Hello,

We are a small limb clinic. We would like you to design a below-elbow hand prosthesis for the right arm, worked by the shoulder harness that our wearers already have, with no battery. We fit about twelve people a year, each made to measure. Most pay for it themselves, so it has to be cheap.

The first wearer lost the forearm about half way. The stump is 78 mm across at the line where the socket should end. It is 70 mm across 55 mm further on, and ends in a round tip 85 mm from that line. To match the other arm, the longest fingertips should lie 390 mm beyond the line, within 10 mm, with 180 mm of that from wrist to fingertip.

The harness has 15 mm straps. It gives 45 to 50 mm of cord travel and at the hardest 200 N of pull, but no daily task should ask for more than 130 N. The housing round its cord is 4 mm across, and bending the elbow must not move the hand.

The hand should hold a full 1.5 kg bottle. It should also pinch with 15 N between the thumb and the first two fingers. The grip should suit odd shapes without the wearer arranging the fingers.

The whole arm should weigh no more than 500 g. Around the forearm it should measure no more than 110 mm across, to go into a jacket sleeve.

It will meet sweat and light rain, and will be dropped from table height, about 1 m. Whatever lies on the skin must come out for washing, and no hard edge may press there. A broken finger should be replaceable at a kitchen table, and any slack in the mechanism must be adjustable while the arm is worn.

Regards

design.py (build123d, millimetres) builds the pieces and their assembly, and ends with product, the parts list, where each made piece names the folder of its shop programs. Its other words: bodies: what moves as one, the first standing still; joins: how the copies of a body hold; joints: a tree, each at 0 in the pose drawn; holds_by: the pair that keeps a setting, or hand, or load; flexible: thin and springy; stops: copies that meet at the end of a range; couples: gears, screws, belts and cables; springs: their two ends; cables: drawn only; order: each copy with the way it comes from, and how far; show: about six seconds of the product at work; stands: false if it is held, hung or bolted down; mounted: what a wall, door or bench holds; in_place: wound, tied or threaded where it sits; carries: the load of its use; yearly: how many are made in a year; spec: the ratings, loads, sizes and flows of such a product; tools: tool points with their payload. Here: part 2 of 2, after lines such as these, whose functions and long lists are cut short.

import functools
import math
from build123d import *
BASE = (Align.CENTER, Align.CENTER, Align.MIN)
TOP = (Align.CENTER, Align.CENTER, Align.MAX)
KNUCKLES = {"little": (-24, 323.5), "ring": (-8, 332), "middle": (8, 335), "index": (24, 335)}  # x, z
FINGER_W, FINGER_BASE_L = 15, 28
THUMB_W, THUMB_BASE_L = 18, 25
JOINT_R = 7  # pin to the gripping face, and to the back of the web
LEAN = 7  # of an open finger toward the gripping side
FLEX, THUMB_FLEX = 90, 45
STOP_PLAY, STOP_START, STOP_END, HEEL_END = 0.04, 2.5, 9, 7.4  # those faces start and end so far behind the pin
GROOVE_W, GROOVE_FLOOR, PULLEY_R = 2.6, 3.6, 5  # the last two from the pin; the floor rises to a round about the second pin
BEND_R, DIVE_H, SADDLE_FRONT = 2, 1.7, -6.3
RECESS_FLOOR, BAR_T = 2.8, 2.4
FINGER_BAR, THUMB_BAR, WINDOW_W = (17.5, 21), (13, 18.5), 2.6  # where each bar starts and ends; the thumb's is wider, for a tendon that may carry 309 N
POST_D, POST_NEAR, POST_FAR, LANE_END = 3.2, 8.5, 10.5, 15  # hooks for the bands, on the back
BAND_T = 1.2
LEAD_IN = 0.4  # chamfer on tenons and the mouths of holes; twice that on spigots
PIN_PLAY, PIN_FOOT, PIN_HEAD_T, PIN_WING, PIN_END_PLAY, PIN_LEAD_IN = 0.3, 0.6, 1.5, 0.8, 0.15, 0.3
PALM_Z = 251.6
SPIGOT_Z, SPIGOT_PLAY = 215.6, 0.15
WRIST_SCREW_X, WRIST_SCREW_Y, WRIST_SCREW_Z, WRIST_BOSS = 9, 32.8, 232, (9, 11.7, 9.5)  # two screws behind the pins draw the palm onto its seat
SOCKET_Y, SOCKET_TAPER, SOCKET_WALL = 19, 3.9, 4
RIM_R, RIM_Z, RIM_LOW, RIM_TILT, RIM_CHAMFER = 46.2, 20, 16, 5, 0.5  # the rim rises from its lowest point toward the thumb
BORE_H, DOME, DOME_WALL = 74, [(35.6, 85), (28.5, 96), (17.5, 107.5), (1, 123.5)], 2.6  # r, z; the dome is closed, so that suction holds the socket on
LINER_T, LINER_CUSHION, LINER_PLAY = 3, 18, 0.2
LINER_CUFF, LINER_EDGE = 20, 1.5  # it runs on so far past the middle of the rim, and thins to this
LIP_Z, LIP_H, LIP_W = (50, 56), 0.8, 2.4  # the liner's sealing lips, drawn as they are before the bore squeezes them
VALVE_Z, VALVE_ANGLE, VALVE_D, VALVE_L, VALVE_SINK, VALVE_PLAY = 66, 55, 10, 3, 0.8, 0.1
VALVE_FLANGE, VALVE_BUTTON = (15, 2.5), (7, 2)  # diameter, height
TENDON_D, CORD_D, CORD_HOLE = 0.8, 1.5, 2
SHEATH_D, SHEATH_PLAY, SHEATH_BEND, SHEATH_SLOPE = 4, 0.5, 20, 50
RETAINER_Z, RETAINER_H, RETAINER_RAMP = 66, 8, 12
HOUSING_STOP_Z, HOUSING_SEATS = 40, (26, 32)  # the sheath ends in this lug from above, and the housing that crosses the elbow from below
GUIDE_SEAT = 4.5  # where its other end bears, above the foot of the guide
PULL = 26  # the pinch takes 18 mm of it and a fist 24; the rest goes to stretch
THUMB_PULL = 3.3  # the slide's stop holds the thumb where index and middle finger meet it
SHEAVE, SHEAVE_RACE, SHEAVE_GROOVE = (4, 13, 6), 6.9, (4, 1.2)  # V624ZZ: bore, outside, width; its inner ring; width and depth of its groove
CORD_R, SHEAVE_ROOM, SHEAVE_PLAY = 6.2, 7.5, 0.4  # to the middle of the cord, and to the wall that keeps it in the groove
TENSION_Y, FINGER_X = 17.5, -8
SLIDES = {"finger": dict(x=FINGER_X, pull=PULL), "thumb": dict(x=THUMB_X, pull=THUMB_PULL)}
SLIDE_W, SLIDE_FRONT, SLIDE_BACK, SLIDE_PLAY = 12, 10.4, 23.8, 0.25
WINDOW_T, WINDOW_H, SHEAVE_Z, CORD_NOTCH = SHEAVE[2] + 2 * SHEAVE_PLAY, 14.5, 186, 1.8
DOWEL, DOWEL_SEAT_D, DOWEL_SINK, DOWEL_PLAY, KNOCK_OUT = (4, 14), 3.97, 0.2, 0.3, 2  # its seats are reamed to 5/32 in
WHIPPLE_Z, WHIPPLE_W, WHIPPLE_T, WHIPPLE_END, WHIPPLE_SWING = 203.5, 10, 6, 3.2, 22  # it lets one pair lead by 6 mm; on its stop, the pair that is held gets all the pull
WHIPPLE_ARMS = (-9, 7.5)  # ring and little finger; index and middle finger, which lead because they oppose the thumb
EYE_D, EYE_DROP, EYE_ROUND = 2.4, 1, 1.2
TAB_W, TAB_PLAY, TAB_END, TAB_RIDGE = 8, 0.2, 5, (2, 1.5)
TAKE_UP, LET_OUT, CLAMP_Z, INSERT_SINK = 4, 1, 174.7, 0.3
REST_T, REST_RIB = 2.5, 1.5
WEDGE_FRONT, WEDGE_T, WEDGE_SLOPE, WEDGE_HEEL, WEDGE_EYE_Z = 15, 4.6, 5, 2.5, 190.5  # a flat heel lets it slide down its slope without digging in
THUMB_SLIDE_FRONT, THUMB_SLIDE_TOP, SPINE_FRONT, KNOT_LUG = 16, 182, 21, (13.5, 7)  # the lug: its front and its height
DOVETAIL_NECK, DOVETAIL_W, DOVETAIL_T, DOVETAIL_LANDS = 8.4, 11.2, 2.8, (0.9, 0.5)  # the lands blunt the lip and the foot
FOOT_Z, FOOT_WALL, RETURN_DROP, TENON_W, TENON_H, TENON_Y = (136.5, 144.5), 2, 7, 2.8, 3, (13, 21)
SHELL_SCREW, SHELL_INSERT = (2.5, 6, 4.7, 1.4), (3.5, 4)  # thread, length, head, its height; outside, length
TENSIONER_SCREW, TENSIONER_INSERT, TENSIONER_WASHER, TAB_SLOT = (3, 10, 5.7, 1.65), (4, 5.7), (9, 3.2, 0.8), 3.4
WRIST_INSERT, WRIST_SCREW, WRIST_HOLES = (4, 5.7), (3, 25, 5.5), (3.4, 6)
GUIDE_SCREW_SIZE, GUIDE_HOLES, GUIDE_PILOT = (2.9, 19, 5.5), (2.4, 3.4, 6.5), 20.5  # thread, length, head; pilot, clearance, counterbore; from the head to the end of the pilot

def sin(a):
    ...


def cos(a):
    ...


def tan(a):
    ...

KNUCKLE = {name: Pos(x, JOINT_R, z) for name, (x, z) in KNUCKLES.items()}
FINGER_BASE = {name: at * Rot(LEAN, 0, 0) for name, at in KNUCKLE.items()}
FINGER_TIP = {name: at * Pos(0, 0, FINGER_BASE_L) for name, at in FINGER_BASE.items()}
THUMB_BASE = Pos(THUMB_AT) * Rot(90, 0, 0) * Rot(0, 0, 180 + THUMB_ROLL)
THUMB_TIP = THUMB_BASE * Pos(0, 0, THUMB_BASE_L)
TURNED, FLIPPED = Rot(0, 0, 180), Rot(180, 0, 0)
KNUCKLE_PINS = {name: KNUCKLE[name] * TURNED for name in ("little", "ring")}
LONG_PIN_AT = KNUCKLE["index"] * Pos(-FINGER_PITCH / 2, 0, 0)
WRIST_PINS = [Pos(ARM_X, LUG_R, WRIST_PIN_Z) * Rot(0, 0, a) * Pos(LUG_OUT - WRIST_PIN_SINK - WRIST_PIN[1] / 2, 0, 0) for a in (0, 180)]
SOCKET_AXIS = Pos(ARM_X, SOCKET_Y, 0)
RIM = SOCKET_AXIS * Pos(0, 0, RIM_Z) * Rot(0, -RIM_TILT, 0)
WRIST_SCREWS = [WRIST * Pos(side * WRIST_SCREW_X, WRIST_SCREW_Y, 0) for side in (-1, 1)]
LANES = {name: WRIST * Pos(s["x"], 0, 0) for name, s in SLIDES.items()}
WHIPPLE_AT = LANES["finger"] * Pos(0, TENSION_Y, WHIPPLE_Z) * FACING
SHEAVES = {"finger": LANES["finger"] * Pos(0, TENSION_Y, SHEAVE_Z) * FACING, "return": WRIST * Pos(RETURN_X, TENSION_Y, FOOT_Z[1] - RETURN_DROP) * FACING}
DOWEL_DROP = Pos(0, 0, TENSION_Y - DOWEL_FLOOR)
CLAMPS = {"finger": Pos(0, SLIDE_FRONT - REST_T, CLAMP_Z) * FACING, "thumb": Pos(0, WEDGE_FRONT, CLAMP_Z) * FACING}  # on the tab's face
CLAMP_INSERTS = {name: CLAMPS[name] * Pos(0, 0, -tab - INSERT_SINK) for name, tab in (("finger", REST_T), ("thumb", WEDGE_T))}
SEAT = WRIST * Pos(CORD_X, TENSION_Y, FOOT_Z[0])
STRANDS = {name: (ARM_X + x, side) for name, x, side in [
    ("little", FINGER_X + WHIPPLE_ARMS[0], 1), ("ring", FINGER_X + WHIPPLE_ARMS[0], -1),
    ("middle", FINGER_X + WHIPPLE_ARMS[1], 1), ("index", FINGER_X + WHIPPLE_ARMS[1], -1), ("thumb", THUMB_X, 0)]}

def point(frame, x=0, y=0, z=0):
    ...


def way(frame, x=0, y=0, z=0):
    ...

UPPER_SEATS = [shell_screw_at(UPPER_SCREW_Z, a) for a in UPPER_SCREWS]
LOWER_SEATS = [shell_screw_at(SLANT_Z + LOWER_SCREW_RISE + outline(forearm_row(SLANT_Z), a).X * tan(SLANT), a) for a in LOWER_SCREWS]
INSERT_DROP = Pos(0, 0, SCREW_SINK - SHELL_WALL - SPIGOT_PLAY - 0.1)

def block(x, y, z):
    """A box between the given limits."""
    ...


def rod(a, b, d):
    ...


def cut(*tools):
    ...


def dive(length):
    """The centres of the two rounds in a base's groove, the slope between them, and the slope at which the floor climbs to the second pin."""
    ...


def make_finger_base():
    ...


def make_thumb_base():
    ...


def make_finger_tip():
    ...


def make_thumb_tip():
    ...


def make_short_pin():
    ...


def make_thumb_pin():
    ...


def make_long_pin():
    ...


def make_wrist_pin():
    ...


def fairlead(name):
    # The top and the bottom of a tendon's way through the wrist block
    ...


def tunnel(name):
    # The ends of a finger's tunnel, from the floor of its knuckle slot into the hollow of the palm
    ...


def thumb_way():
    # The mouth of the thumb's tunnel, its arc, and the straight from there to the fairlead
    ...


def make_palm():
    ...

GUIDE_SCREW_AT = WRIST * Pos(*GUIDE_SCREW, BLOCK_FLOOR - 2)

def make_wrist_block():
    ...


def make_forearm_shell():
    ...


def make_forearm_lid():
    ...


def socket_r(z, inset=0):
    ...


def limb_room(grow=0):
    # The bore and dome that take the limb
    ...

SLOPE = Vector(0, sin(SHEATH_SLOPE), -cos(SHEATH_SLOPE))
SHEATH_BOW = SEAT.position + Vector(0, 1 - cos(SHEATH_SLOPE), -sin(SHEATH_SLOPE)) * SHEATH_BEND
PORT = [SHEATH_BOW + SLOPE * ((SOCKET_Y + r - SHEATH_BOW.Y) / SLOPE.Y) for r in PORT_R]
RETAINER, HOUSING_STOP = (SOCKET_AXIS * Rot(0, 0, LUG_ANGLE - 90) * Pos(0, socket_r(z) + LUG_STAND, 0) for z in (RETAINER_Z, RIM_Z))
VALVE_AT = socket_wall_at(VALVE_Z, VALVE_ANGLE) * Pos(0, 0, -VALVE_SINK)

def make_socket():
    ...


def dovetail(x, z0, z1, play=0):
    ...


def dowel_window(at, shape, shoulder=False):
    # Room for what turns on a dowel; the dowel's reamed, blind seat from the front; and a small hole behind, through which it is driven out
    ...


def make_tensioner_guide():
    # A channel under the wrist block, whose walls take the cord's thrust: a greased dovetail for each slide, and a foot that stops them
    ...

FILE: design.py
def slide_bar(name, front, top):
    # A bar on its dovetail, with the hole for its tab's insert
    half, foot = SLIDE_W / 2, FOOT_Z[1] + SLIDES[name]["pull"]
    with BuildPart() as bar:
        add(block((-half, half), (front, SLIDE_BACK), (foot, top)))
        chamfer(bar.edges().filter_by(Axis.Z).group_by(Axis.Y)[-1], half - DOVETAIL_NECK / 2)
        add(dovetail(0, foot, top))
        with Locations(CLAMPS[name]):
            Cylinder(TENSIONER_INSERT[0] / 2, TENSIONER_SCREW[1] + 1, align=TOP, mode=Mode.SUBTRACT)
    return bar.part


def make_finger_slide():
    # A pulley block: the whippletree swings in its upper window and stops on roof and floor, the sheave runs in the lower one
    half, foot, local = SLIDE_W / 2, FOOT_Z[1] + PULL, LANES["finger"].inverse()
    with BuildSketch() as upper:
        for side in (-1, 1):
            Rectangle(2 * SLIDE_W, WHIPPLE_W + 2 * STOP_PLAY, rotation=side * WHIPPLE_SWING)
    with BuildSketch() as lower:
        with Locations((0, SHEAVE_ROOM)):
            Rectangle(2 * SLIDE_W, WINDOW_H, align=(Align.CENTER, Align.MAX))
    with BuildPart() as slide:
        add(slide_bar("finger", SLIDE_FRONT - REST_RIB, SPIGOT_Z - LET_OUT))
        cut(block((-TAB_W / 2 - TAB_PLAY, TAB_W / 2 + TAB_PLAY), (0, SLIDE_FRONT), (foot, SPIGOT_Z)))
        cut(dowel_window(local * WHIPPLE_AT, upper.sketch), dowel_window(local * SHEAVES["finger"], lower.sketch, shoulder=True))
        # A notch in each side lets the cord pass
        with BuildSketch(Plane.XY.offset(foot)):
            with Locations((-half, TENSION_Y), (half, TENSION_Y)):
                RegularPolygon(CORD_NOTCH + CORD_D / 2, 4)
        extrude(amount=SHEAVE_Z - foot, mode=Mode.SUBTRACT)
        chamfer([edge for edge in slide.edges().filter_by(GeomType.CIRCLE) if abs(edge.arc_center.Y - SLIDE_FRONT) < 0.01 and edge.arc_center.Z > SHEAVE_Z - 1], LEAD_IN / 2)
    return slide.part


def wedge_face(z):
    """The y of the slope on which the thumb's wedge lies."""
    return WEDGE_FRONT + WEDGE_T - (z - CLAMP_Z) * tan(WEDGE_SLOPE)


def make_thumb_slide():
    # The cord is knotted above its lug, the wedge lies in its sloping channel, and its spine stops on the wrist block
    half, foot = SLIDE_W / 2, FOOT_Z[1] + THUMB_PULL
    lug_top = foot + KNOT_LUG[1]
    with BuildPart() as slide:
        add(slide_bar("thumb", KNOT_LUG[0], SPIGOT_Z))
        cut(block((-half, half), (0, THUMB_SLIDE_FRONT), (lug_top, SPIGOT_Z)), block((-half, half), (0, SPINE_FRONT), (THUMB_SLIDE_TOP, SPIGOT_Z)))
        with BuildSketch(Plane.YZ):
            Polygon((0, lug_top), *[(wedge_face(z), z) for z in (lug_top, THUMB_SLIDE_TOP)], (0, THUMB_SLIDE_TOP), align=None)
        extrude(amount=TAB_W / 2 + TAB_PLAY, both=True, mode=Mode.SUBTRACT)
        cut(rod((0, TENSION_Y, foot), (0, TENSION_Y, lug_top), CORD_HOLE))
        chamfer([edge for edge in slide.edges().filter_by(GeomType.CIRCLE) if abs(edge.radius - CORD_HOLE / 2) < 0.01], LEAD_IN / 2)
    return slide.part


def tab_slot(z0, z1):
    # For the screw, which faces the lid
    with BuildPart() as slot:
        with BuildSketch(Plane.XZ):
            with Locations((0, (z0 + z1) / 2)):
                SlotCenterToCenter(z1 - z0, TAB_SLOT, rotation=90)
        extrude(amount=-SLIDE_BACK)
    return slot.part


def make_rest_stop():
    # Stops the open fingers' slide on the wrist block, against the bands alone. Pushed up by its ridge, it takes the slack out of their tendons; it also covers both dowels
    x, front, ridge = (-TAB_W / 2, TAB_W / 2), SLIDE_FRONT - REST_T, CLAMP_Z + LET_OUT + TAB_END
    with BuildPart() as stop:
        add(block(x, (front, SLIDE_FRONT), (CLAMP_Z - TAKE_UP - TAB_END, SPIGOT_Z)))
        chamfer(stop.edges().filter_by(Axis.Y), 2 * LEAD_IN)
        add(block(x, (front - TAB_RIDGE[1], front), (ridge, ridge + TAB_RIDGE[0])))
        cut(tab_slot(CLAMP_Z - TAKE_UP, CLAMP_Z + LET_OUT))
    return stop.part


def make_tensioner_wedge():
    # The thumb's tendon is tied through its eye. Pushed down by its ridge, it takes up slack and sets the pinch; the pull draws it tighter under its screw
    x, ridge = (-TAB_W / 2, TAB_W / 2), CLAMP_Z + TAKE_UP + TAB_END
    foot, top = CLAMP_Z - LET_OUT - TAB_END, WEDGE_EYE_Z + TAB_END
    with BuildPart() as wedge:
        with BuildSketch(Plane.YZ):
            heel = foot + WEDGE_HEEL
            Polygon((WEDGE_FRONT, foot), (wedge_face(heel), foot), *[(wedge_face(z), z) for z in (heel, top)], (WEDGE_FRONT, top), align=None)
        extrude(amount=TAB_W / 2, both=True)
        add(block(x, (WEDGE_FRONT - TAB_RIDGE[1], WEDGE_FRONT), (ridge, ridge + TAB_RIDGE[0])))
        cut(rod((0, 0, WEDGE_EYE_Z), (0, SLIDE_BACK, WEDGE_EYE_Z), EYE_D))
        fillet([edge for edge in wedge.edges() if edge.geom_type != GeomType.LINE], EYE_ROUND / 2)
        cut(tab_slot(CLAMP_Z - LET_OUT, CLAMP_Z + TAKE_UP))
    return wedge.part


def make_whippletree():
    # Shares the pull between the two pairs of fingers; the loop of each pair runs through a rounded eye
    with BuildPart() as tree:
        with BuildSketch():
            with Locations((sum(WHIPPLE_ARMS) / 2, 0)):
                RectangleRounded(WHIPPLE_ARMS[1] - WHIPPLE_ARMS[0] + 2 * WHIPPLE_END, WHIPPLE_W, WHIPPLE_END)
            with Locations(*[(x, -EYE_DROP) for x in WHIPPLE_ARMS]):
                Circle(EYE_D / 2, mode=Mode.SUBTRACT)
            Circle((DOWEL[0] + DOWEL_PLAY) / 2, mode=Mode.SUBTRACT)
        extrude(amount=WHIPPLE_T / 2, both=True)
        fillet([edge for edge in tree.edges().filter_by(GeomType.CIRCLE) if abs(edge.radius - EYE_D / 2) < 0.01], EYE_ROUND)
        chamfer([edge for edge in tree.edges().filter_by(GeomType.CIRCLE) if abs(edge.radius - (DOWEL[0] + DOWEL_PLAY) / 2) < 0.01], PIN_LEAD_IN)
    return tree.part


# Bought pieces
def return_band(below, above, bend):
    # A dental elastic as it lies on two posts, wrapped over the back of the joint by its bend
    with BuildPart() as band:
        for frame, z in ((Pos(), -below), (Rot(bend, 0, 0), above)):
            with BuildSketch(Plane(frame * Plane.XZ.offset(-JOINT_R).location)):
                with Locations((0, z / 2)):
                    SlotCenterToCenter(abs(z), POST_D + 2 * BAND_T, rotation=90)
                    SlotCenterToCenter(abs(z), POST_D, rotation=90, mode=Mode.SUBTRACT)
                with Locations((0, -math.copysign(5, z))):
                    Rectangle(10, 10, mode=Mode.SUBTRACT)
            extrude(amount=-BAND_T)
        if bend:
            with BuildSketch():
                with Locations(*[(side * (POST_D + BAND_T) / 2, JOINT_R + BAND_T / 2) for side in (-1, 1)]):
                    Rectangle(BAND_T, BAND_T)
            revolve(axis=Axis.X, revolution_arc=bend)
    return band.part


def make_knuckle_band():
    return return_band(POST_FAR, POST_NEAR, LEAN)


def make_joint_band():
    return return_band(POST_NEAR, POST_FAR, 0)


def make_thumb_band():
    return return_band(POST_FAR, POST_NEAR, 0)


def make_socket_lining():
    # Rolls onto the limb and washes off it: a cushion over the limb's end, two lips that seal in the bore, and a cuff between brim and skin
    inside = SOCKET_WALL + LINER_PLAY + LINER_T
    with BuildPart() as liner:
        add(SOCKET_AXIS.inverse() * limb_room(-LINER_PLAY))
        split(bisect_by=Plane.XY.offset(RIM_LOW), keep=Keep.TOP)
        with BuildSketch(Plane.XZ):
            with BuildLine():
                start, crown = (socket_r(BORE_H, inside), BORE_H), (0, DOME[-1][1] - LINER_CUSHION)
                Spline(start, *[(r - LINER_T, z - k * LINER_T / 2) for k, (r, z) in enumerate(DOME[:2], 1)], crown, tangents=[(-sin(SOCKET_TAPER), cos(SOCKET_TAPER)), (-1, 0)])
                Polyline(start, (socket_r(RIM_LOW, inside), RIM_LOW), (0, RIM_LOW), crown)
            make_face()
        revolve(axis=Axis.Z, mode=Mode.SUBTRACT)
        with BuildSketch(Plane.XZ):
            for z in LIP_Z:
                r = socket_r(z, SOCKET_WALL)
                Polygon((r - LIP_H, z - LIP_W), (r + LIP_H, z), (r - LIP_H, z + LIP_W), align=None)
        revolve(axis=Axis.Z)
        with BuildSketch(Plane.XZ) as cuff:
            r, end = socket_r(RIM_LOW, inside), RIM_Z - LINER_CUFF
            Polygon((r, end), (r + LINER_EDGE, end), (r + LINER_T, RIM_LOW), (r, RIM_LOW), align=None)
            fillet(cuff.vertices().group_by(Axis.Y)[0], LINER_EDGE / 3)
        revolve(axis=Axis.Z)
    return liner.part


def make_socket_valve():
    # Lets the air out as the limb goes in; its button lets air back to take the arm off
    with BuildPart() as valve:
        Cylinder(VALVE_FLANGE[0] / 2, VALVE_FLANGE[1], align=BASE)
        fillet(valve.faces().sort_by(Axis.Z)[-1].edges(), 1.5)
        Cylinder(VALVE_BUTTON[0] / 2, VALVE_FLANGE[1] + VALVE_BUTTON[1], align=BASE)
        Cylinder(VALVE_D / 2, VALVE_L, align=TOP)
        chamfer([edge for k in (0, -1) for edge in valve.faces().sort_by(Axis.Z)[k].edges()], LEAD_IN)
    return valve.part


def button_screw(d, length, head, high):
    """ISO 7380"""
    with BuildPart() as screw:
        with BuildSketch(Plane.XZ):
            with BuildLine():
                Polyline((0.4 * d, high), (0, high), (0, -length), (0.4 * d, -length), (d / 2, 0.3 - length), (d / 2, 0), (head / 2, 0), (head / 2, 0.2))
                RadiusArc((head / 2, 0.2), (0.4 * d, high), -0.55 * head)
            make_face()
        revolve(axis=Axis.Z)
        with BuildSketch(Plane.XY.offset(high)):
            RegularPolygon(0.3 * d, 6, major_radius=False)
        extrude(amount=-0.4 * d, mode=Mode.SUBTRACT)
    return screw.part


def make_shell_screw():
    return button_screw(*SHELL_SCREW)


def heat_set_insert(outside, length):
    with BuildPart() as insert:
        Cylinder(outside / 2, length, align=TOP)
        Cylinder(outside / 2 - 0.5, length, align=TOP, mode=Mode.SUBTRACT)
    return insert.part


def make_shell_insert():
    return heat_set_insert(*SHELL_INSERT)


def make_tensioner_insert():
    return heat_set_insert(*TENSIONER_INSERT)


def make_wrist_insert():
    return heat_set_insert(*WRIST_INSERT)


def make_guide_screw():
    """Tapping screw 2.9 x 19"""
    d, length, head = GUIDE_SCREW_SIZE
    with BuildPart() as screw:
        with BuildSketch(Plane.XZ):
            Polygon((0, -length), (0.1 * d, -length), (d / 2, 0.8 * d - length), (d / 2, 0), (head / 2, 0), (head / 2, 0.48 * d), (0.33 * head, 0.83 * d), (0, 0.83 * d), align=None)
        revolve(axis=Axis.Z)
        with BuildSketch(Plane.XY.offset(0.83 * d)):
            Rectangle(d, 0.2 * d)
            Rectangle(0.2 * d, d)
        extrude(amount=-0.45 * d, mode=Mode.SUBTRACT)
    return screw.part


def make_wrist_screw():
    """ISO 4762 M3 x 25"""
    d, length, head = WRIST_SCREW
    with BuildPart() as screw:
        Cylinder(head / 2, d, align=BASE)
        Cylinder(d / 2, length, align=TOP)
        chamfer([edge for k in (0, -1) for edge in screw.faces().sort_by(Axis.Z)[k].edges()], 0.3)
        with BuildSketch(Plane.XY.offset(d)):
            RegularPolygon(1.25, 6, major_radius=False)
        extrude(amount=-1.6, mode=Mode.SUBTRACT)
    return screw.part


def make_tensioner_screw():
    return button_screw(*TENSIONER_SCREW)


def make_tensioner_washer():
    """ISO 7093 M3"""
    with BuildPart() as washer:
        Cylinder(TENSIONER_WASHER[0] / 2, TENSIONER_WASHER[2], align=BASE)
        Hole(TENSIONER_WASHER[1] / 2)
    return washer.part


def make_dowel():
    """ISO 2338 4 x 14"""
    with BuildPart() as pin:
        Cylinder(DOWEL[0] / 2, DOWEL[1], align=BASE)
        chamfer(pin.edges().filter_by(GeomType.CIRCLE), DOWEL[0] / 10)
    return pin.part


def make_sheave():
    """V624ZZ ball-bearing pulley: the grooved outer ring, with its balls and shields"""
    (_, outside, width), (wide, deep) = SHEAVE, SHEAVE_GROOVE
    with BuildPart() as ring:
        with BuildSketch(Plane.XZ):
            side = [(SHEAVE_RACE / 2 + 0.05, width / 2), (outside / 2 - 0.3, width / 2), (outside / 2, width / 2 - 0.3), (outside / 2, wide / 2)]
            Polygon(*[(r, -z) for r, z in side], (outside / 2 - deep, 0), *side[::-1], align=None)
        revolve(axis=Axis.Z)
    return ring.part


def make_sheave_race():
    """V624ZZ ball-bearing pulley: the inner ring"""
    with BuildPart() as ring:
        Cylinder(SHEAVE_RACE / 2, SHEAVE[2])
        Hole(SHEAVE[0] / 2)
    return ring.part


if __name__ == "__main__":
    finger_base, finger_tip, short_pin, thumb_pin, wrist_pin = make_finger_base(), make_finger_tip(), make_short_pin(), make_thumb_pin(), make_wrist_pin()
    knuckle_band, joint_band, dowel, sheave, sheave_race = make_knuckle_band(), make_joint_band(), make_dowel(), make_sheave(), make_sheave_race()
    tensioner_screw, tensioner_washer, tensioner_insert = make_tensioner_screw(), make_tensioner_washer(), make_tensioner_insert()
    shell_screw, shell_insert, wrist_screw, wrist_insert = make_shell_screw(), make_shell_insert(), make_wrist_screw(), make_wrist_insert()
    assembly = Compound(children=[
        RIM * make_socket(),  # Socket-1
        SOCKET_AXIS * make_socket_lining(),  # Socket lining-1
        VALVE_AT * make_socket_valve(),  # Socket valve-1
        Pos() * make_forearm_shell(),  # Forearm shell-1
        Pos() * make_forearm_lid(),  # Forearm lid-1
        Pos() * make_wrist_block(),  # Wrist block-1
        Pos() * make_palm(),  # Palm-1
        *[at * finger_base for at in FINGER_BASE.values()],  # Finger base
        *[at * finger_tip for at in FINGER_TIP.values()],  # Finger tip
        THUMB_BASE * make_thumb_base(),  # Thumb base-1
        THUMB_TIP * make_thumb_tip(),  # Thumb tip-1
        *[at * short_pin for at in FINGER_TIP.values()],  # Joint pin
        *[at * short_pin for at in KNUCKLE_PINS.values()],  # Knuckle pin
        LONG_PIN_AT * make_long_pin(),  # Long pin-1
        THUMB_TIP * TURNED * thumb_pin,  # Thumb tip pin-1
        THUMB_BASE * TURNED * thumb_pin,  # Thumb base pin-1
        *[at * wrist_pin for at in WRIST_PINS],  # Wrist pin
        *[at * Pos(0, 0, PALM_Z) * FLIPPED * wrist_insert for at in WRIST_SCREWS],  # Wrist insert
        *[at * Pos(0, 0, WRIST_SCREW_Z) * FLIPPED * wrist_screw for at in WRIST_SCREWS],  # Wrist screw
        *[at * knuckle_band for at in KNUCKLE.values()],  # Knuckle band
        *[at * joint_band for at in [*FINGER_TIP.values(), THUMB_TIP]],  # Joint band
        THUMB_BASE * make_thumb_band(),  # Thumb band-1
        Pos() * make_tensioner_guide(),  # Tensioner guide-1
        GUIDE_SCREW_AT * make_guide_screw(),  # Guide screw-1
        LANES["finger"] * make_finger_slide(),  # Finger slide-1
        LANES["thumb"] * make_thumb_slide(),  # Thumb slide-1
        LANES["finger"] * make_rest_stop(),  # Rest stop-1
        LANES["thumb"] * make_tensioner_wedge(),  # Tensioner wedge-1
        *[LANES[name] * at * tensioner_insert for name, at in CLAMP_INSERTS.items()],  # Tensioner insert
        *[LANES[name] * at * tensioner_washer for name, at in CLAMPS.items()],  # Tensioner washer
        *[LANES[name] * at * Pos(0, 0, TENSIONER_WASHER[2]) * tensioner_screw for name, at in CLAMPS.items()],  # Tensioner screw
        WHIPPLE_AT * make_whippletree(),  # Whippletree-1
        WHIPPLE_AT * DOWEL_DROP * dowel,  # Whippletree pin-1
        *[at * sheave for at in SHEAVES.values()],  # Sheave
        *[at * sheave_race for at in SHEAVES.values()],  # Sheave race
        *[at * DOWEL_DROP * dowel for at in SHEAVES.values()],  # Sheave pin
        *[at * INSERT_DROP * shell_insert for at in UPPER_SEATS + LOWER_SEATS],  # Shell insert
        *[at * shell_screw for at in UPPER_SEATS + LOWER_SEATS],  # Shell screw
    ])

OCHRE, BLACK, GREY = "#c08a24 plastic", "#262626 plastic", "#8a8b8e plastic"
GRIP = "#c08a24 rubber paint"  # the tips are dipped in it up to their forks: friction 0.8, against 0.3 on bare PLA
PRINTED = {"Socket": ("PETG", "#8a8b8e paint"), "Forearm shell": ("PETG", OCHRE), "Forearm lid": ("PETG", GREY), "Wrist block": ("PETG", BLACK), "Palm": ("PLA", BLACK),
           "Finger base": ("PLA", OCHRE), "Finger tip": ("PLA", GRIP), "Thumb base": ("PLA", OCHRE), "Thumb tip": ("PLA", GRIP),
           "Tensioner guide": ("PETG", GREY), "Finger slide": ("PETG", BLACK), "Thumb slide": ("PETG", BLACK),
           "Rest stop": ("PETG", OCHRE), "Tensioner wedge": ("PETG", OCHRE), "Whippletree": ("PETG", OCHRE)}
SNAP_PINS = {"Joint pin": ("short_pin", OCHRE), "Knuckle pin": ("short_pin", BLACK), "Long pin": ("long_pin", BLACK),
             "Thumb tip pin": ("thumb_pin", OCHRE), "Thumb base pin": ("thumb_pin", BLACK), "Wrist pin": ("wrist_pin", BLACK)}  # only their split ends are flexible
# The outer joints have the stronger band: a knuckle bends at 3.4 N of tendon or less, a middle joint at 4.8 or more, so a free finger bends its knuckle to the stop before it curls
BAND = {"bought": "orthodontic elastic band 1/4 in, extra heavy, 6.5 oz", "material": "rubber NR", "finish": "#d9c08a rubber", "grams": 0.06}
STRONG_BAND = {**BAND, "bought": "orthodontic elastic band 5/16 in, extraoral, 14 oz", "grams": 0.11}
PULLEY = {"bought": "V-groove ball bearing V624ZZ, 4 x 13 x 6, 490 N static", "material": "bearing steel 100Cr6", "finish": "polished steel"}

LINE = "#d6ab4e plastic"  # braided polyethylene: the tendons bear 890 N, the pull cord 1,300
X, FRONT, UP, DOWN = [1, 0, 0], [0, -1, 0], [0, 0, 1], [0, 0, -1]
FINGERS = list(enumerate(KNUCKLES, 1))
THUMB_AXIS = way(THUMB_BASE, x=1)
SCREWS = len(UPPER_SEATS)
HARNESS_PULL, WORKING_PULL = 200, 130  # newtons: the wearer's hardest pull, and the most that a task should ask
SHEATH_YIELD, TENDON_YIELD = 0.82, 0.8  # what friction leaves of the pull: as far as the slide, and from there to a fingertip
PINCH_FORCE, PAD_ARM, PINCH_LEVER = 15, 41, 6.5  # newtons; from the middle pin to the pad, and to the tendon
# Degrees in the three-point pinch. The knuckles lie on their stops, index and middle finger on the thumb; the other two curl on until the whippletree stops them
PINCH_CURL, THUMB_SHARES = {"little": 70, "ring": 70, "middle": 23.5, "index": 23.5}, (25.4, 1)


def band_ends(below, above):
    """Where a band bears on its two posts; below and above: (body, frame at the pin, distance of the post)."""
    return {end: [body, point(frame, 0, JOINT_R + BAND_T / 2, sign * (z + POST_D / 2))] for end, sign, (body, frame, z) in (("from", -1, below), ("to", 1, above))}


def strand(name):
    """A tendon from the bar in a tip, under the collar, through the palm and into the wrist block."""
    base, tip, length, bar = (THUMB_BASE, THUMB_TIP, THUMB_BASE_L, THUMB_BAR) if name == "thumb" else (FINGER_BASE[name], FINGER_TIP[name], FINGER_BASE_L, FINGER_BAR)
    (nose, saddle, slope, climb), (top, bottom), down = dive(length), fairlead(name), way(base, z=-1)
    r, on_pulley = BEND_R + DIVE_H / 2, PULLEY_R + TENDON_D / 2 + 0.1
    in_digit = [[f"{name} tip", point(tip, 0, BAR_T + TENDON_D / 2 + 0.1 - JOINT_R, z), down] for z in (bar[1] + 1, bar[0])] + [
        [f"{name} base", point(base, 0, centre.X + out * cos(a), centre.Y + out * sin(a)), way(base, 0, sin(a), -cos(a))]
        for centre, out, a in ((Vector(0, length), -on_pulley, -5), (Vector(0, length), -on_pulley, climb), (saddle, r, climb), (saddle, r, -slope), (nose, r, -slope))]
    if name == "thumb":
        mouth, arc, straight = thumb_way()
        in_palm = [(mouth, arc % 0), *[(arc @ t, arc % t) for t in (0, 0.5, 1)], (straight @ 0.93, straight % 0)]
    else:
        mouth, end = tunnel(name)
        in_palm = [(at, (end - mouth).normalized()) for at in (mouth, end, end + (top - end) * 0.93)]
    in_wrist = [(top + (bottom - top) * t, (bottom - top).normalized()) for t in (0.15, 0.6)]
    return in_digit + [["arm", list(at), list(along)] for at, along in in_palm + in_wrist]


def finger_loop(first, second):
    """One line from a fingertip through an eye of the whippletree to a second fingertip, which shares its pull."""
    x, r = STRANDS[first][0], EYE_ROUND + TENDON_D / 2 + 0.1
    round_y, round_z = WHIPPLE_T / 2 - EYE_ROUND, WHIPPLE_Z - EYE_DROP + EYE_D / 2 + EYE_ROUND
    there, back = [[*strand(name), *[[body, [x, TENSION_Y + side * (round_y + r), z], DOWN] for body, z in (("finger slide", SPIGOT_Z - 1), ("whippletree", round_z))],
                    ["whippletree", [x, TENSION_Y + side * round_y, round_z - r], [0, -side, 0]]] for name in (first, second) for side in [STRANDS[name][1]]]
    return {"d": TENDON_D, "finish": LINE, "through": [*there, *[[body, at, [-v for v in along]] for body, at, along in reversed(back)]]}

def round_sheave(body, name, angles):
    """The pull cord in a sheave's groove, running anticlockwise or clockwise as seen from the lid."""
    turn = math.copysign(1, angles[-1] - angles[0])
    return [[body, point(SHEAVES[name], CORD_R * cos(a), CORD_R * sin(a)), way(SHEAVES[name], -turn * sin(a), turn * cos(a))] for a in angles]


THUMB_EYE = LANES["thumb"] * Pos(0, WEDGE_FRONT, WEDGE_EYE_Z + TENDON_D / 2)
KNOT = LANES["thumb"] * Pos(0, TENSION_Y, FOOT_Z[1] + THUMB_PULL)
HOUSING_END = HOUSING_STOP * Pos(0, 0, RIM_Z - 3)

product = {
    "name": "Printed below-elbow hand prosthesis",
    "yearly": 12,
    "pieces": {
        **{name: {"folder": name.lower().replace(" ", "_"), "material": material, "finish": finish} for name, (material, finish) in PRINTED.items()},
        **{name: {"folder": folder, "material": "PETG", "finish": finish, "flexible": True} for name, (folder, finish) in SNAP_PINS.items()},
        "Socket lining": {"bought": "roll-on prosthetic liner, 3 mm, with end cushion and sealing lips", "material": "silicone", "finish": "#d8b597 rubber", "grams": 92},
        "Socket valve": {"bought": "one-way expulsion valve for prosthetic sockets, with release button, 10 mm", "material": "ABS", "finish": GREY, "grams": 1},
        "Knuckle band": BAND, "Joint band": STRONG_BAND, "Thumb band": BAND,
        "Shell screw": {"bought": "ISO7380 M2.5x6", "finish": "blackened steel"},
        "Shell insert": {"bought": "INSERT M2.5x4"},
        "Wrist screw": {"bought": "ISO4762 M3x25"},
        "Wrist insert": {"bought": "INSERT M3x5.7"},
        "Tensioner screw": {"bought": "ISO7380 M3x10"},
        "Tensioner insert": {"bought": "INSERT M3x5.7"},
        "Tensioner washer": {"bought": "large washer ISO 7093 M3, 9 x 0.8", "material": "stainless steel 304", "finish": "stainless steel", "grams": 0.35},
        "Whippletree pin": {"bought": "ISO2338 4x14"},
        "Sheave pin": {"bought": "ISO2338 4x14"},
        "Sheave": {**PULLEY, "grams": 2.6}, "Sheave race": {**PULLEY, "grams": 1},
        "Guide screw": {"bought": "TAPPING 2.9x19"},
    },
    "bodies": {
        "arm": ["Socket-1"],
        **{f"{name} base": [f"Finger base-{k}", f"Knuckle band-{k}"] for k, name in FINGERS},
        **{f"{name} tip": [f"Finger tip-{k}", f"Joint pin-{k}", f"Joint band-{k}"] for k, name in FINGERS},
        "thumb base": ["Thumb base-1", "Thumb band-1"],
        "thumb tip": ["Thumb tip-1", "Thumb tip pin-1", "Joint band-5"],
        "finger slide": ["Finger slide-1", "Rest stop-1", "Tensioner insert-1", "Tensioner washer-1", "Tensioner screw-1", "Whippletree pin-1", "Sheave pin-1", "Sheave race-1"],
        "thumb slide": ["Thumb slide-1", "Tensioner wedge-1", "Tensioner insert-2", "Tensioner washer-2", "Tensioner screw-2"],
        "finger sheave": ["Sheave-1"],
        "return sheave": ["Sheave-2"],
        "whippletree": ["Whippletree-1"],
    },
    "joins": [
        *[[f"Joint pin-{k}", f"Finger tip-{k}", "snap"] for k, _ in FINGERS],
        ["Thumb tip pin-1", "Thumb tip-1", "snap"],
        *[[pin, "Palm-1", "snap"] for pin in ("Knuckle pin-1", "Knuckle pin-2", "Long pin-1", "Thumb base pin-1")],
        *[[f"Wrist pin-{k}", "Wrist block-1", "snap"] for k in (1, 2)],
        *[[f"Shell insert-{k + 1}", "Wrist block-1" if k < SCREWS else "Socket-1", "press"] for k in range(2 * SCREWS)],
        *[[f"Wrist insert-{k}", "Palm-1", "press"] for k in (1, 2)],
        ["Tensioner insert-1", "Finger slide-1", "press"], ["Tensioner insert-2", "Thumb slide-1", "press"],
        ["Whippletree pin-1", "Finger slide-1", "press"], ["Sheave pin-1", "Finger slide-1", "press"], ["Sheave pin-2", "Tensioner guide-1", "press"],
        *[[f"Sheave race-{k}", f"Sheave pin-{k}", "press"] for k in (1, 2)],
        ["Socket lining-1", "Socket-1", "press"],  # its lips are squeezed in the bore
        ["Socket valve-1", "Socket-1", "glue"],
    ],
    "joints": [
        *[{"name": f"{name} pull", "type": "slide", "on": "arm", "moves": f"{name} slide", "at": point(LANES[name], 0, TENSION_Y, CLAMP_Z), "axis": DOWN, "range": [0, slide["pull"]]}
          for name, slide in SLIDES.items()],
        *[{"name": f"{name} sheave", "type": "hinge", "on": body, "moves": f"{name} sheave", "at": point(SHEAVES[name]), "axis": FRONT} for name, body in (("finger", "finger slide"), ("return", "arm"))],
        {"name": "finger share", "type": "hinge", "on": "finger slide", "moves": "whippletree", "at": point(WHIPPLE_AT), "axis": [0, -1, 0], "range": [-WHIPPLE_SWING, WHIPPLE_SWING], "holds_by": "load"},
        *[{"name": f"{name} knuckle", "type": "hinge", "on": "arm", "moves": f"{name} base", "at": point(KNUCKLE[name]), "axis": X, "range": [0, FLEX]} for name in KNUCKLES],
        *[{"name": f"{name} middle joint", "type": "hinge", "on": f"{name} base", "moves": f"{name} tip", "at": point(FINGER_TIP[name]), "axis": X, "range": [0, FLEX]} for name in KNUCKLES],
        {"name": "thumb base joint", "type": "hinge", "on": "arm", "moves": "thumb base", "at": point(THUMB_BASE), "axis": THUMB_AXIS, "range": [0, THUMB_FLEX]},
        {"name": "thumb tip joint", "type": "hinge", "on": "thumb base", "moves": "thumb tip", "at": point(THUMB_TIP), "axis": THUMB_AXIS, "range": [0, FLEX]},
    ],
    "stops": [
        {"joint": "finger pull", "at": 0, "between": ["Rest stop-1", "Wrist block-1"]},
        {"joint": "thumb pull", "at": 0, "between": ["Thumb slide-1", "Wrist block-1"]},
        *[{"joint": f"{name} pull", "at": slide["pull"], "between": [f"{name.title()} slide-1", "Tensioner guide-1"]} for name, slide in SLIDES.items()],
        *[{"joint": "finger share", "at": side * WHIPPLE_SWING, "between": ["Whippletree-1", "Finger slide-1"]} for side in (-1, 1)],
        *[{"joint": f"{name} knuckle", "at": at, "between": [f"Finger base-{k}", "Palm-1"]} for k, name in FINGERS for at in (0, FLEX)],
        *[{"joint": f"{name} middle joint", "at": 0, "between": [f"Finger tip-{k}", f"Finger base-{k}"]} for k, name in FINGERS],
        {"joint": "thumb base joint", "at": 0, "between": ["Thumb base-1", "Palm-1"]},
        {"joint": "thumb tip joint", "at": 0, "between": ["Thumb tip-1", "Thumb base-1"]},
    ],
    # A tendon bends both joints of its digit, the lower one first, and the tip wraps round what stops that.
    "couples": [
        *[{"follows": f"{name} {joint}", "drive": "finger pull", "ratio": angle / PULL, "cable": True}
          for name, curl in PINCH_CURL.items() for joint, angle in (("knuckle", FLEX), ("middle joint", curl))],
        *[{"follows": f"thumb {joint} joint", "drive": "thumb pull", "ratio": share / THUMB_PULL, "cable": True} for joint, share in zip(("base", "tip"), THUMB_SHARES)],
    ],
    "springs": [
        *[{"copy": f"Knuckle band-{k}", **band_ends(("arm", KNUCKLE[name], POST_FAR), (f"{name} base", FINGER_BASE[name], POST_NEAR))} for k, name in FINGERS],
        *[{"copy": f"Joint band-{k}", **band_ends((f"{name} base", FINGER_TIP[name], POST_NEAR), (f"{name} tip", FINGER_TIP[name], POST_FAR))} for k, name in FINGERS],
        {"copy": "Thumb band-1", **band_ends(("arm", THUMB_BASE, POST_FAR), ("thumb base", THUMB_BASE, POST_NEAR))},
        {"copy": "Joint band-5", **band_ends(("thumb base", THUMB_TIP, POST_NEAR), ("thumb tip", THUMB_TIP, POST_FAR))},
    ],
    # No electrics: the wearer's harness pulls the cord by 40 mm to the pinch, and letting go opens the hand.
    # Each tendon is knotted round the bar in its tip, and the pull cord above the lug of the thumb's slide; the knots are left out
    # The pull cord is one length, with no knot or joint from that lug to the far end of the elbow's housing; it is drawn only outside sheath and housing
    "cables": [
        finger_loop("ring", "little"), finger_loop("index", "middle"),
        {"d": TENDON_D, "finish": LINE, "through": [
            *strand("thumb"), ["arm", list(fairlead("thumb")[1]), DOWN], ["thumb slide", point(THUMB_EYE, 0, WEDGE_T - 0.5, TAB_END + 1), DOWN],
            ["thumb slide", point(THUMB_EYE, 0, WEDGE_T - 0.5, 2.5), DOWN], *[["thumb slide", point(THUMB_EYE, 0, y, 0), FRONT] for y in (1.6, 0)]]},
        {"d": CORD_D, "finish": LINE, "through": [
            *[["thumb slide", point(KNOT, z=z), DOWN] for z in (KNOT_LUG[1], 0)],
            *round_sheave("arm", "return", range(0, -181, -45)), *round_sheave("finger slide", "finger", range(0, 181, 45)),
            *[["arm", point(SEAT, z=z), DOWN] for z in (FOOT_Z[1] - FOOT_Z[0], GUIDE_SEAT)]]},
        {"d": SHEATH_D, "finish": "black plastic", "through": [
            *[["arm", point(SEAT, z=z), DOWN] for z in (GUIDE_SEAT, 0)],
            *[["arm", list(p), list(SLOPE)] for p in (SHEATH_BOW, PORT[0], PORT[1] - SLOPE)],
            *[["arm", point(RETAINER, z=z), DOWN] for z in (RETAINER_Z + RETAINER_H + 2, RETAINER_Z - 2)],
            *[["arm", point(HOUSING_STOP, z=z), DOWN] for z in (HOUSING_STOP_Z + 2, HOUSING_SEATS[1])]]},
        # The housing runs on 300 mm, past the elbow to the harness's cuff, and the cord's loop lies beyond its end, from which a pull draws it away; drawn short
        {"d": SHEATH_D, "finish": "black plastic", "through": [["arm", point(HOUSING_STOP, z=HOUSING_SEATS[0]), DOWN], ["arm", point(HOUSING_END), DOWN]]},
        {"d": CORD_D, "finish": LINE, "through": [["arm", point(HOUSING_END, x, 0, z), way(HOUSING_END, dx, 0, dz)] for x, z, dx, dz in [
            (0, 0, 0, -1), (0, -2, 0, -1), (4.6, -11, 0, -1), (0, -15.6, -1, 0), (-4.6, -11, 0, 1), (-1.5, -5, 1, 1)]]},
    ],
    # The tendons are threaded before the wrist is pinned, the pull cord and its sheath before the socket goes on; the slack is taken up through the lid's opening
    "order": [
        {"put": ["Palm-1"]}, {"put": ["Wrist insert-1", "Wrist insert-2"], "from": DOWN, "travel": 10},
        *[step for k, name in FINGERS for step in (
            {"group": name, "steps": [{"put": [f"Finger base-{k}"]}, {"put": [f"Finger tip-{k}"], "from": way(FINGER_TIP[name], z=1), "travel": 20},
                                      {"put": [f"Joint pin-{k}"], "from": X, "travel": 18}]},)],
        {"put": ["@ring"], "from": [0, 0, 1], "travel": 25}, {"put": ["Knuckle pin-2"], "from": [-1, 0, 0], "travel": 35},
        {"put": ["@little"], "from": [0, 0, 1], "travel": 100}, {"put": ["Knuckle pin-1"], "from": [-1, 0, 0], "travel": 20},
        {"put": ["@middle"], "from": [0, 0, 1], "travel": 100}, {"put": ["@index"], "from": [0, 0, 1], "travel": 100},
        {"put": ["Long pin-1"], "from": X, "travel": 35},
        {"group": "thumb", "steps": [{"put": ["Thumb base-1"]}, {"put": ["Thumb tip-1"], "from": way(THUMB_TIP, z=1), "travel": 20},
                                     {"put": ["Thumb tip pin-1"], "from": way(THUMB_TIP, x=-1), "travel": 20}]},
        {"put": ["@thumb"], "from": way(THUMB_BASE, z=1), "travel": 25}, {"put": ["Thumb base pin-1"], "from": way(THUMB_BASE, x=-1), "travel": 22},
        *[{"put": [band], "in_place": "opened"} for band in (*[f"Knuckle band-{k}" for k, _ in FINGERS], "Thumb band-1", *[f"Joint band-{k}" for k in range(1, 6)])],
        {"group": "finger slide", "steps": [
            {"put": ["Finger slide-1"]}, {"put": ["Tensioner insert-1"], "from": FRONT, "travel": 10},
            {"put": ["Whippletree-1"], "from": X, "travel": 22}, {"put": ["Whippletree pin-1"], "from": FRONT, "travel": 18},
            {"put": ["Sheave-1", "Sheave race-1"], "from": X, "travel": 15}, {"put": ["Sheave pin-1"], "from": FRONT, "travel": 18},
            *[{"put": [copy], "from": FRONT, "travel": 12} for copy in ("Rest stop-1", "Tensioner washer-1", "Tensioner screw-1")]]},
        {"group": "thumb slide", "steps": [
            {"put": ["Thumb slide-1"]}, *[{"put": [copy], "from": FRONT, "travel": 14} for copy in ("Tensioner insert-2", "Tensioner wedge-1", "Tensioner washer-2", "Tensioner screw-2")]]},
        {"group": "tensioner", "steps": [
            {"put": ["Tensioner guide-1"]}, {"put": ["Sheave-2", "Sheave race-2"], "from": UP, "travel": 90}, {"put": ["Sheave pin-2"], "from": FRONT, "travel": 18},
            {"put": ["@finger slide"], "from": UP, "travel": 55}, {"put": ["@thumb slide"], "from": UP, "travel": 75}]},
        {"group": "wrist", "steps": [{"put": ["Wrist block-1"]}, *[{"put": [f"Shell insert-{k}"], "from": way(at, z=1), "travel": 10} for k, at in enumerate(UPPER_SEATS, 1)],
                                     {"put": ["@tensioner"], "from": DOWN, "travel": 10}, {"put": ["Guide screw-1"], "from": [0, 0, 1], "travel": 45}]},
        {"put": ["@wrist"], "from": DOWN, "travel": 25},
        *[{"put": [f"Wrist pin-{k}"], "from": way(at, x=1), "travel": 20} for k, at in enumerate(WRIST_PINS, 1)],
        {"put": ["Wrist screw-1", "Wrist screw-2"], "from": DOWN, "travel": 45},
        {"put": ["Forearm shell-1"], "from": DOWN, "travel": 105},
        *[{"put": [f"Shell screw-{k}"], "from": way(at, z=1), "travel": 10} for k, at in enumerate(UPPER_SEATS, 1) if k > 1],
        {"group": "socket", "steps": [{"put": ["Socket-1"]}, *[{"put": [f"Shell insert-{k}"], "from": way(at, z=1), "travel": 10} for k, at in enumerate(LOWER_SEATS, SCREWS + 1)],
                                      {"put": ["Socket valve-1"], "from": way(VALVE_AT, z=1), "travel": 8}]},
        {"put": ["@socket"], "from": DOWN, "travel": 45},
        *[{"put": [f"Shell screw-{k}"], "from": way(at, z=1), "travel": 10} for k, at in enumerate(LOWER_SEATS, SCREWS + 1) if k > SCREWS + 1],
        {"put": ["Forearm lid-1"], "from": [0, -1, 0], "travel": 20},
        *[{"put": [f"Shell screw-{k}"], "from": way(at, z=1), "travel": 10} for k, at in ((1, UPPER_SEATS[0]), (SCREWS + 1, LOWER_SEATS[0]))],
        {"put": ["Socket lining-1"], "from": DOWN, "travel": 110},
    ],
    # One cord works it all: the thumb comes to its stop first, unless an object holds it back, and the fingers close on it
    "show": [{"move": dict(zip(("finger pull", "thumb pull", "finger share"), pose)), "seconds": seconds} for *pose, seconds in [
        (11, 1, -8, 1.1),  # round a bottle
        (0, 0, 0, 0.8),  # let go
        (4, THUMB_PULL, 0, 0.7),  # the thumb stands ready
        (PULL, THUMB_PULL, WHIPPLE_SWING, 1.5),  # three-point pinch
        (12, THUMB_PULL, 0, 1),  # let go
        (0, 0, 0, 0.9),  # open
    ]],
    "tools": [{"on": "Palm-1", "at": [0, 0, 300], "payload_kg": 1.5}],
    "stands": False,
    "mounted": ["Socket-1"],  # it is worn on the limb, not bolted down
    "carries": [{"on": [*[f"Finger tip-{k}" for k, _ in FINGERS], "Thumb tip-1"], "newtons": 15, "way": [-1, 0, 0]}],  # a bottle of 1.5 kg in the grip, with the forearm level
    "spec": {
        "grams": 390,
        "use": "worn, held", "drop_mm": 1000,
        # The arm works the slide through the cord and its sheave; rated: what a pull of 130 N then gives there
        "work": [{"drive": "finger pull", "by": "arm", "out": "index knuckle", "travel": FLEX, "rated": round(2 * WORKING_PULL * SHEATH_YIELD),
                  "newtons": round(PINCH_FORCE * PAD_ARM / PINCH_LEVER / TENDON_YIELD * PULL / math.radians(FLEX))}],
        "loads": [  # the wearer's hardest pull, as the sheaves multiply it and the sheath's seats bear it
            {"joint": "finger pull", "newtons": 2 * HARNESS_PULL},
            {"joint": "thumb pull", "newtons": HARNESS_PULL},
            {"on": "Sheave pin-2", "newtons": 2 * HARNESS_PULL, "way": UP, "at": point(SHEAVES["return"])},
            {"on": "Tensioner guide-1", "newtons": HARNESS_PULL, "way": UP, "at": point(SEAT, z=GUIDE_SEAT)},
            *[{"on": "Socket-1", "newtons": HARNESS_PULL, "way": along, "at": point(HOUSING_STOP, z=z)} for z, along in zip(HOUSING_SEATS, (UP, DOWN))],
        ],
    },
}
